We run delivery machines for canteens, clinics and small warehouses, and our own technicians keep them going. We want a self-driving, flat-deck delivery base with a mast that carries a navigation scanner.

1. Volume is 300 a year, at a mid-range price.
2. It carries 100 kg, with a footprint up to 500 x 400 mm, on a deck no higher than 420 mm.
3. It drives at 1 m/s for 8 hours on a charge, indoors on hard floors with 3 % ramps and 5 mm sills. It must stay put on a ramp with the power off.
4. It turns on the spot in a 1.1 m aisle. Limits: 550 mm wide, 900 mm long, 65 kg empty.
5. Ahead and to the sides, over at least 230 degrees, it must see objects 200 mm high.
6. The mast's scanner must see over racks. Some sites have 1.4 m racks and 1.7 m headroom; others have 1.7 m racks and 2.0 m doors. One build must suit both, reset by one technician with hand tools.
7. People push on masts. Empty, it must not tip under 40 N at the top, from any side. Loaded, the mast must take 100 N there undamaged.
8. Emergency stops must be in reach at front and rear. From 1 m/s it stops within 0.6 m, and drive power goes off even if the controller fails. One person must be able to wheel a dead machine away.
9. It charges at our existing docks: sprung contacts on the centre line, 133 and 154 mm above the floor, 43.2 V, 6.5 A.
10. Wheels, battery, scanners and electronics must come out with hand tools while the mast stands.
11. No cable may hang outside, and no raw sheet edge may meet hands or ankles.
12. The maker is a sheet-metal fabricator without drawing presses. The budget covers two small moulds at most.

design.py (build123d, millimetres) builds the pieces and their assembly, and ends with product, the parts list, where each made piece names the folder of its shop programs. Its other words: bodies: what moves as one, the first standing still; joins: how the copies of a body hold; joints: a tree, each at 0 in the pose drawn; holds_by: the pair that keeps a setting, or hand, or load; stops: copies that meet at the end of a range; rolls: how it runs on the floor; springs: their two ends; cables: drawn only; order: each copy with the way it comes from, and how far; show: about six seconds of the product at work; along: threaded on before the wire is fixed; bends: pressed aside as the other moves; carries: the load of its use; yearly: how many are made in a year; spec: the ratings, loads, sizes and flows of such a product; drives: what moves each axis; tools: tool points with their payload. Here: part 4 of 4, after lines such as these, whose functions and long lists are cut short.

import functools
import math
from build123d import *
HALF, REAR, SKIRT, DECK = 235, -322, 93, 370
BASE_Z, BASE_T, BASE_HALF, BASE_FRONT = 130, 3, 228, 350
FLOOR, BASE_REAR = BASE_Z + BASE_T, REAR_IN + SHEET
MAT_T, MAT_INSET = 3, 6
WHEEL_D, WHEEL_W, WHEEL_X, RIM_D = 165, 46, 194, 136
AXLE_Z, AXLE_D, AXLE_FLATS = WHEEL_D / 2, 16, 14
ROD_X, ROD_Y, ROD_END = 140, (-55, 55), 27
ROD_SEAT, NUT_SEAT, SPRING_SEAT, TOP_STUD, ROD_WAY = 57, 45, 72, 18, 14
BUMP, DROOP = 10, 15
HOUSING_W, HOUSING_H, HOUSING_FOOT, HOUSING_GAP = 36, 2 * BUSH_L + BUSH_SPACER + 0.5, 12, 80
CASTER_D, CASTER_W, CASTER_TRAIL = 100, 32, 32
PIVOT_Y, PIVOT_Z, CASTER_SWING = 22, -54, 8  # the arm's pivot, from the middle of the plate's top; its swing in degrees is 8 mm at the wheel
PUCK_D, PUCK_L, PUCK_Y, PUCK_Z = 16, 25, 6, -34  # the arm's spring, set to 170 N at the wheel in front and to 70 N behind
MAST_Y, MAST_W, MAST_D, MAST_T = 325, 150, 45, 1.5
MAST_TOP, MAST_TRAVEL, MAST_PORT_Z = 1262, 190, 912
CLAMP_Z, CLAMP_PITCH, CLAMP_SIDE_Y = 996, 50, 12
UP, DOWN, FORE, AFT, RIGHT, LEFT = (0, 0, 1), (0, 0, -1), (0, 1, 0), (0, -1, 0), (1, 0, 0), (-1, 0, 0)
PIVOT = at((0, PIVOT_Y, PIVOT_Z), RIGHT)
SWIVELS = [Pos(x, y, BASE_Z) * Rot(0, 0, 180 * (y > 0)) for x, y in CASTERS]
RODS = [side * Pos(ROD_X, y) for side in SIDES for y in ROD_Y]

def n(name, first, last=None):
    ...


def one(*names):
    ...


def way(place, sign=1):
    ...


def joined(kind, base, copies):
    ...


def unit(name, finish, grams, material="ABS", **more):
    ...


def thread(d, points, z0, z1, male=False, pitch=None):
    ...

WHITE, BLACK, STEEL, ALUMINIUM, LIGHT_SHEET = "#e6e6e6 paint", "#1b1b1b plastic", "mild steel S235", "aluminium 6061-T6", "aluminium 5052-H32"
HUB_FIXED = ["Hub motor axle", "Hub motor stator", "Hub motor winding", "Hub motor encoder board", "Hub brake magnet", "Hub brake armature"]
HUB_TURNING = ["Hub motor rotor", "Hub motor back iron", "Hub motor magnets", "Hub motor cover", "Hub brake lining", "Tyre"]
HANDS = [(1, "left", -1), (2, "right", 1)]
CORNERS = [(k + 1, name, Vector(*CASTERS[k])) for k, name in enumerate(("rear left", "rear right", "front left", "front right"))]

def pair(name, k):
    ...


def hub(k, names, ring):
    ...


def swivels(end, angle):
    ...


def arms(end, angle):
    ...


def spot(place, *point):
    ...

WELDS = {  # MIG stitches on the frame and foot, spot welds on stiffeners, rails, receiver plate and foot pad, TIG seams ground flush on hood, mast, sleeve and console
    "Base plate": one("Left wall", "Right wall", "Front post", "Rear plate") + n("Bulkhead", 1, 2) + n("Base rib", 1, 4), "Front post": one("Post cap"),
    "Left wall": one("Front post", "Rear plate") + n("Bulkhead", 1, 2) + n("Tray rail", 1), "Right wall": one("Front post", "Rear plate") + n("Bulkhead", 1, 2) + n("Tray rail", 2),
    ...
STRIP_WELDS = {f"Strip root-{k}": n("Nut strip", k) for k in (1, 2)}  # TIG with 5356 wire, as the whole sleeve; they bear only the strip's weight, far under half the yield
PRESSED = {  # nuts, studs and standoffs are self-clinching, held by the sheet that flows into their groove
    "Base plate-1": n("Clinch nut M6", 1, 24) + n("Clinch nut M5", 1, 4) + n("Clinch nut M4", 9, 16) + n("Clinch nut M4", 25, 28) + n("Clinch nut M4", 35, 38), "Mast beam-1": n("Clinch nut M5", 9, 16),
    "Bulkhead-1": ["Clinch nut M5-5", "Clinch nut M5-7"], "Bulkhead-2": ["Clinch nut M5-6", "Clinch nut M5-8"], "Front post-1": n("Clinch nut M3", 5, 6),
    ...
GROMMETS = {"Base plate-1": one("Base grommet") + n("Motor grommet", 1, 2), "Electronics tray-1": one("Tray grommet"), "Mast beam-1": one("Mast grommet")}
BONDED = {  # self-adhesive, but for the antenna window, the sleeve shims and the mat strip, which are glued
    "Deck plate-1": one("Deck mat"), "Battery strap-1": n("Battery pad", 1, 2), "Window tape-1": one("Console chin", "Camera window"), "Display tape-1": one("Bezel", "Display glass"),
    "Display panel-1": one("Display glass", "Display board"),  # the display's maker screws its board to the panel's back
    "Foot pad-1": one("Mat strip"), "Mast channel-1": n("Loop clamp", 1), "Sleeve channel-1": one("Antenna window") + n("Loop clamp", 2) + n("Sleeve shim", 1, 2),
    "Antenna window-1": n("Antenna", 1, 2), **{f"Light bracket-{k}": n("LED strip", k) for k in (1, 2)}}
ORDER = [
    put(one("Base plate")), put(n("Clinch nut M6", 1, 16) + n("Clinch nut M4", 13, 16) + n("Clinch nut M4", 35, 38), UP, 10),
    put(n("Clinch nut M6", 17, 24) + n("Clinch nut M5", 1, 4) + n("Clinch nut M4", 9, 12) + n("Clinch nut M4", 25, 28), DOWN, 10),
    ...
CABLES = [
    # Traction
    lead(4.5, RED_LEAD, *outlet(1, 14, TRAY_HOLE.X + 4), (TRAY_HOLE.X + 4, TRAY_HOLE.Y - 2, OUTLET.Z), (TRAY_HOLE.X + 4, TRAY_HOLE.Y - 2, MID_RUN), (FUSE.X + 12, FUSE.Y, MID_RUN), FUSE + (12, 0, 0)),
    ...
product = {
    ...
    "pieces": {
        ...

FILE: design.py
        "Bump buffer": unit("rubber buffer 16 x 20 with M6 stud", "black rubber", 9, "rubber", threads=thread(6, [(0, 0)], 0, 12, True)),
        "Load buffer": unit("rubber buffer 20 x 30 with M6 stud, 45 N/mm", "black rubber", 17, "rubber", threads=thread(6, [(0, 0)], 0, 12, True)),
        "Base grommet": unit("grommet for a 22 mm hole in 3 mm", "black rubber", 2, "rubber"), "Tray grommet": unit("grommet for a 22 mm hole in 2 mm", "black rubber", 2, "rubber"),
        "Mast grommet": unit("grommet for a 30 mm hole in 3 mm", "black rubber", 3, "rubber"), "Loop clamp": unit("self-adhesive cable clamp 27 x 5", "white plastic", 3, "PA6"),
        "Motor grommet": unit("split grommet for a 40 mm hole in 3 mm, gripping a 7 mm cable", "black rubber", 11, "rubber"),
        "Ring terminal": unit("crimp ring terminal M4 for 2.5 mm2", "zinc steel", 1, "copper"),
        "Cable clip": unit("cable tie mount with M3 insert", "white plastic", 2, "PA6", threads=thread(3, [(0, 0)], 0, 6)),
        "Lidar spacer": unit("spacer 8 x 4.3 x 6", WHITE, 1, "aluminium"),
        # Machine screws without thread lock in their name are bought with a nylon patch
        **{name: {"bought": size} for name, size in {
            "Clinch nut M3": "CLINCH M3", "Clinch nut M4": "CLINCH M4", "Clinch nut M5": "CLINCH M5", "Clinch nut M6": "CLINCH M6", "Standoff": "STANDOFF M3x10",
            "Housing screw, thread lock": "ISO4762 M6x20",
            "Screw M3": "ISO7380 M3x6", "Screw M4": "ISO7380 M4x8", "Screw M5, thread lock": "ISO7380 M5x10", "Fan stud": "STUD M3x18",
            "Clamp screw": "ISO7380 M4x12", "Droop washer": "ISO7089 M8", "Locknut": "ISO7040 M8", "Nut M3": "ISO10511 M3", "Contact nut": "ISO10511 M4"}.items()},
        "Caster screw, thread lock": {"bought": "ISO4762 M6x12", "finish": "blackened steel"}, "Axle screw, thread lock": {"bought": "ISO4762 M6x30", "finish": "blackened steel"},
        "Foot screw, thread lock": {"bought": "ISO10642 M5x16", "finish": WHITE}, "Lidar plate screw": {"bought": "ISO7380 M4x16", "finish": WHITE},
        "Cover screw": {"bought": "ISO7380 M3x6", "finish": WHITE}, "Bezel screw": {"bought": "TAPPING 2.9x19", "finish": WHITE},
        "Stud M3": {"bought": "STUD M3x10", "finish": WHITE}, "Contact stud": {"bought": "STUD M4x22", "finish": "nickel"}},
    "bodies": {
        "chassis": one("Base plate"),
        **{f"{hand} slider": hub(k, HUB_FIXED, "inner") + n("Axle block", k) + n("Axle cap", k) + n("Axle screw, thread lock", 4 * k - 3, 4 * k) + pair("Guide rod", k) + pair("Droop washer", k)
           + pair("Locknut", k) + pair("Locknut", k + 2) for k, hand, _ in HANDS},
        **{f"{hand} wheel": hub(k, HUB_TURNING, "outer") for k, hand, _ in HANDS},
        **{f"{name} fork": n("Caster fork", k) + n("Caster spring", k) for k, name, _ in CORNERS}, **{f"{name} arm": n("Caster arm", k) for k, name, _ in CORNERS},
        **{f"{name} caster": n("Caster wheel", k) for k, name, _ in CORNERS},
        "sleeve": one("Sleeve channel", "Sleeve front", "Sleeve cap", "Antenna window", "Lidar plate", "Top lidar", "Top lidar window") + n("Sleeve shim", 1, 2) + n("Nut strip", 1, 2) + n("Strip root", 1, 2)
        + n("Clamp screw", 1, 6) + n("Antenna", 1, 2) + n("Lidar spacer", 1, 4) + n("Lidar plate screw", 1, 4) + n("Screw M3", 17, 20) + n("Clinch nut M4", 17, 20)
        + n("Clinch nut M4", 29, 34) + n("Loop clamp", 2)},
    "joins": [*(j for base, copies in WELDS.items() for j in joined("weld", f"{base}-1", copies)),
              *(j for kind, pairs in (("weld", STRIP_WELDS), ("press", PRESSED), ("glue", BONDED), ("snap", GROMMETS)) for base, copies in pairs.items() for j in joined(kind, base, copies))],
    "joints": [
        *({"name": f"{hand} suspension", "type": "slide", "on": "chassis", "moves": f"{hand} slider", "at": [s * ROD_X, ROD_Y[0], FLOOR + HOUSING_H / 2], "axis": UP, "range": [-DROOP, BUMP]}
          for _, hand, s in HANDS),  # a wheel droops only where the floor falls away under it
        *({"name": f"{hand} wheel", "type": "hinge", "on": f"{hand} slider", "moves": f"{hand} wheel", "at": [s * WHEEL_X, 0, AXLE_Z], "axis": LEFT} for _, hand, s in HANDS),
        *({"name": f"{name} swivel", "type": "hinge", "on": "chassis", "moves": f"{name} fork", "at": [p.X, p.Y, BASE_Z - 12], "axis": UP} for _, name, p in CORNERS),
        *({"name": f"{name} arm", "type": "hinge", "on": f"{name} fork", "moves": f"{name} arm", "at": spot(SWIVELS[k - 1], 0, PIVOT_Y, PIVOT_Z), "axis": way(SWIVELS[k - 1] * PIVOT, -1),
           "range": [0, CASTER_SWING]} for k, name, _ in CORNERS),
        *({"name": f"{name} caster", "type": "hinge", "on": f"{name} arm", "moves": f"{name} caster", "at": [p.X, p.Y + math.copysign(CASTER_TRAIL, p.Y), CASTER_D / 2], "axis": LEFT}
          for _, name, p in CORNERS),
        {"name": "mast", "type": "slide", "on": "chassis", "moves": "sleeve", "at": [0, MAST_Y, CLAMP_Z], "axis": UP, "range": [0, MAST_TRAVEL], "holds_by": ["Nut strip-1", "Mast channel-1"]}],
    "stops": [
        *({"joint": f"{hand} suspension", "at": BUMP, "between": [f"Axle cap-{k}", f"Bump buffer-{k}"]} for k, hand, _ in HANDS),
        *({"joint": f"{hand} suspension", "at": -DROOP, "between": [f"Droop washer-{2 * k}", f"Guide cap-{2 * k}"]} for k, hand, _ in HANDS),
        *({"joint": f"{name} arm", "at": end, "between": [f"Caster arm-{k}", f"Caster fork-{k}"]} for k, name, _ in CORNERS for end in (0, CASTER_SWING)),
        {"joint": "mast", "at": 0, "between": ["Clamp screw-1", "Mast channel-1"]}, {"joint": "mast", "at": MAST_TRAVEL, "between": ["Clamp screw-3", "Mast channel-1"]}],
    "springs": [
        *({"copy": f"Suspension spring-{k + 1}", "from": [f"{HANDS[k // 2][1]} slider", spot(rod, 0, 0, SPRING_SEAT)], "to": ["chassis", spot(rod, 0, 0, BASE_Z)]} for k, rod in enumerate(RODS)),
        *({"copy": f"Caster spring-{k}", "from": [f"{name} arm", spot(SWIVELS[k - 1], 0, PUCK_Y, PUCK_Z)], "to": [f"{name} fork", spot(SWIVELS[k - 1], 0, PUCK_Y + PUCK_L, PUCK_Z)]}
          for k, name, _ in CORNERS)],
    "bends": [[f"Load buffer-{k}", f"Axle cap-{k}"] for k, _, _ in HANDS],
    "drives": [{"joint": f"{hand} wheel", "by": [f"Hub motor stator-{k}", f"Hub motor magnets-{k}"], "rated": 6, "peak": 15, "speed": 822, "brake": True} for k, hand, _ in HANDS],
    "rolls": {"along": FORE, "wheels": [*([f"{hand} wheel", f"Tyre-{k}"] for k, hand, _ in HANDS), *([f"{name} caster", f"Caster wheel-{k}"] for k, name, _ in CORNERS)]},
    "tools": [{"on": "Deck mat-1", "at": [0, -20, DECK + MAT_T], "payload_kg": 100}],
    "carries": [{"on": ["Deck mat-1"], "newtons": 981}],
    # Rails
    #   38.4 V traction, 30 A peak: battery, 30 A fuse, contactor, servo driver, on 6 mm2 wire. The driver gives each hub motor 15 A peak, reads its
    #     Hall sensors and encoder and releases its brake through the one cable in the axle. A relay and 47 ohm charge the driver through the 2 A fuse
    #     beside the contactor's stud, and a comparator lets the contactor close only after that.
    #   38.4 V supply, 1.5 A: from the 30 A fuse through the 10 A fuse beside it, on 1.5 mm2 to the power board. Only 4 mm2 links lie ahead of the two
    #     small fuses. The power switch wakes the battery's protection board.
    #   43.2 V charge, 6.5 A: the bars or the socket, each through an ideal diode, so that neither is ever live from the battery; 10 A fuse.
    #   12 V, 4.5 A, from the power board: computer, both lidars, display, fan, lights, safety relay, the reserve battery's charger; behind the safety
    #     relay's delayed output, the coils of contactor and precharge relay and both brakes.
    #   12 V reserve, 0.9 A: reserve battery, 1.5 A fuse, start button, the contactor's mirror contact, then the reset input and the brake release.
    #   5 V, 1 A, from the power board by the link cable: control board, both ultrasonic sensors, dock receiver; 3.3 V is made on the control board.
    # Stop (category 1): both of the safety relay's channels pass through both stop buttons. When one opens, or the two short, the instant output drops
    #   the driver's quick-stop input, and it brakes at 1 m/s2 from the controller's limit of 1 m/s: 1 s and 0.5 m. After 1.3 s the delayed output drops
    #   the contactor and the brakes' supply, whatever controller and driver do; any loss of power does the same. The relay stays off until the start
    #   button is pressed and let go with both channels closed and the contactor open. The button's second pole tells the controller.
    # Brake release: with the robot stopped, switched off or dead, the start button held for 2 s frees both brakes from the reserve battery, for as long
    #   as it is held (40 minutes in all). It then rolls at 11 N empty and 31 N loaded.
    # Grip: the casters' springs give under the payload, and the load buffers pass half of it to the tyres: 245 N empty, 710 N with 100 kg, 5 mm lower.
    #   The rated step of 5 mm needs a friction of 0.45 at most and 260 N of the motors' 364; the stop down the rated slope of 3 % needs 0.3.
    #   The brakes hold with 145 N, which is a slope of 9 %; when they close on the empty robot, its rear casters stay down with 26 N.
    # Signals: CAN from the control board to driver and battery; RS-232 to the computer, which has the lidars on Ethernet, cameras, touch display and
    #   service socket on USB, the speaker and both antennas. On each board, plugs of one size have the same pins, so that a mix-up does no harm.
    "cables": CABLES,
    "order": ORDER,
    "show": [
        {"move": {"mast": MAST_TRAVEL}, "seconds": 1},  # set by hand, with the clamp screws slackened
        {"light": True, "seconds": 0.3},
        {"move": {"roll": 150, **swivels("front", 180)}, "seconds": 0.7},
        {"move": {"roll": 250, **arms("front", 5)}, "seconds": 0.25, "steady": True},
        {"move": {"roll": 420, **arms("front", 0), "left suspension": 5, "right suspension": 5}, "seconds": 0.4, "steady": True},
        {"move": {"roll": 620, **arms("rear", 5), "left suspension": 0, "right suspension": 0}, "seconds": 0.45, "steady": True},
        {"move": {"roll": 700, **arms("rear", 0)}, "seconds": 0.3},
        {"move": {"roll": 550, **swivels("front", 360), **swivels("rear", 180)}, "seconds": 0.7}, {"move": {"roll": 0}, "seconds": 1.3},
        {"move": {"mast": 0, **swivels("rear", 360)}, "seconds": 0.8}],
    "spec": {"grams": 55000, "size": [None, 470, None], "volts": 38.4, "watts": 120, "run_hours": 8},  # the watts are an estimate of the mean draw, loaded and with the brakes released
}
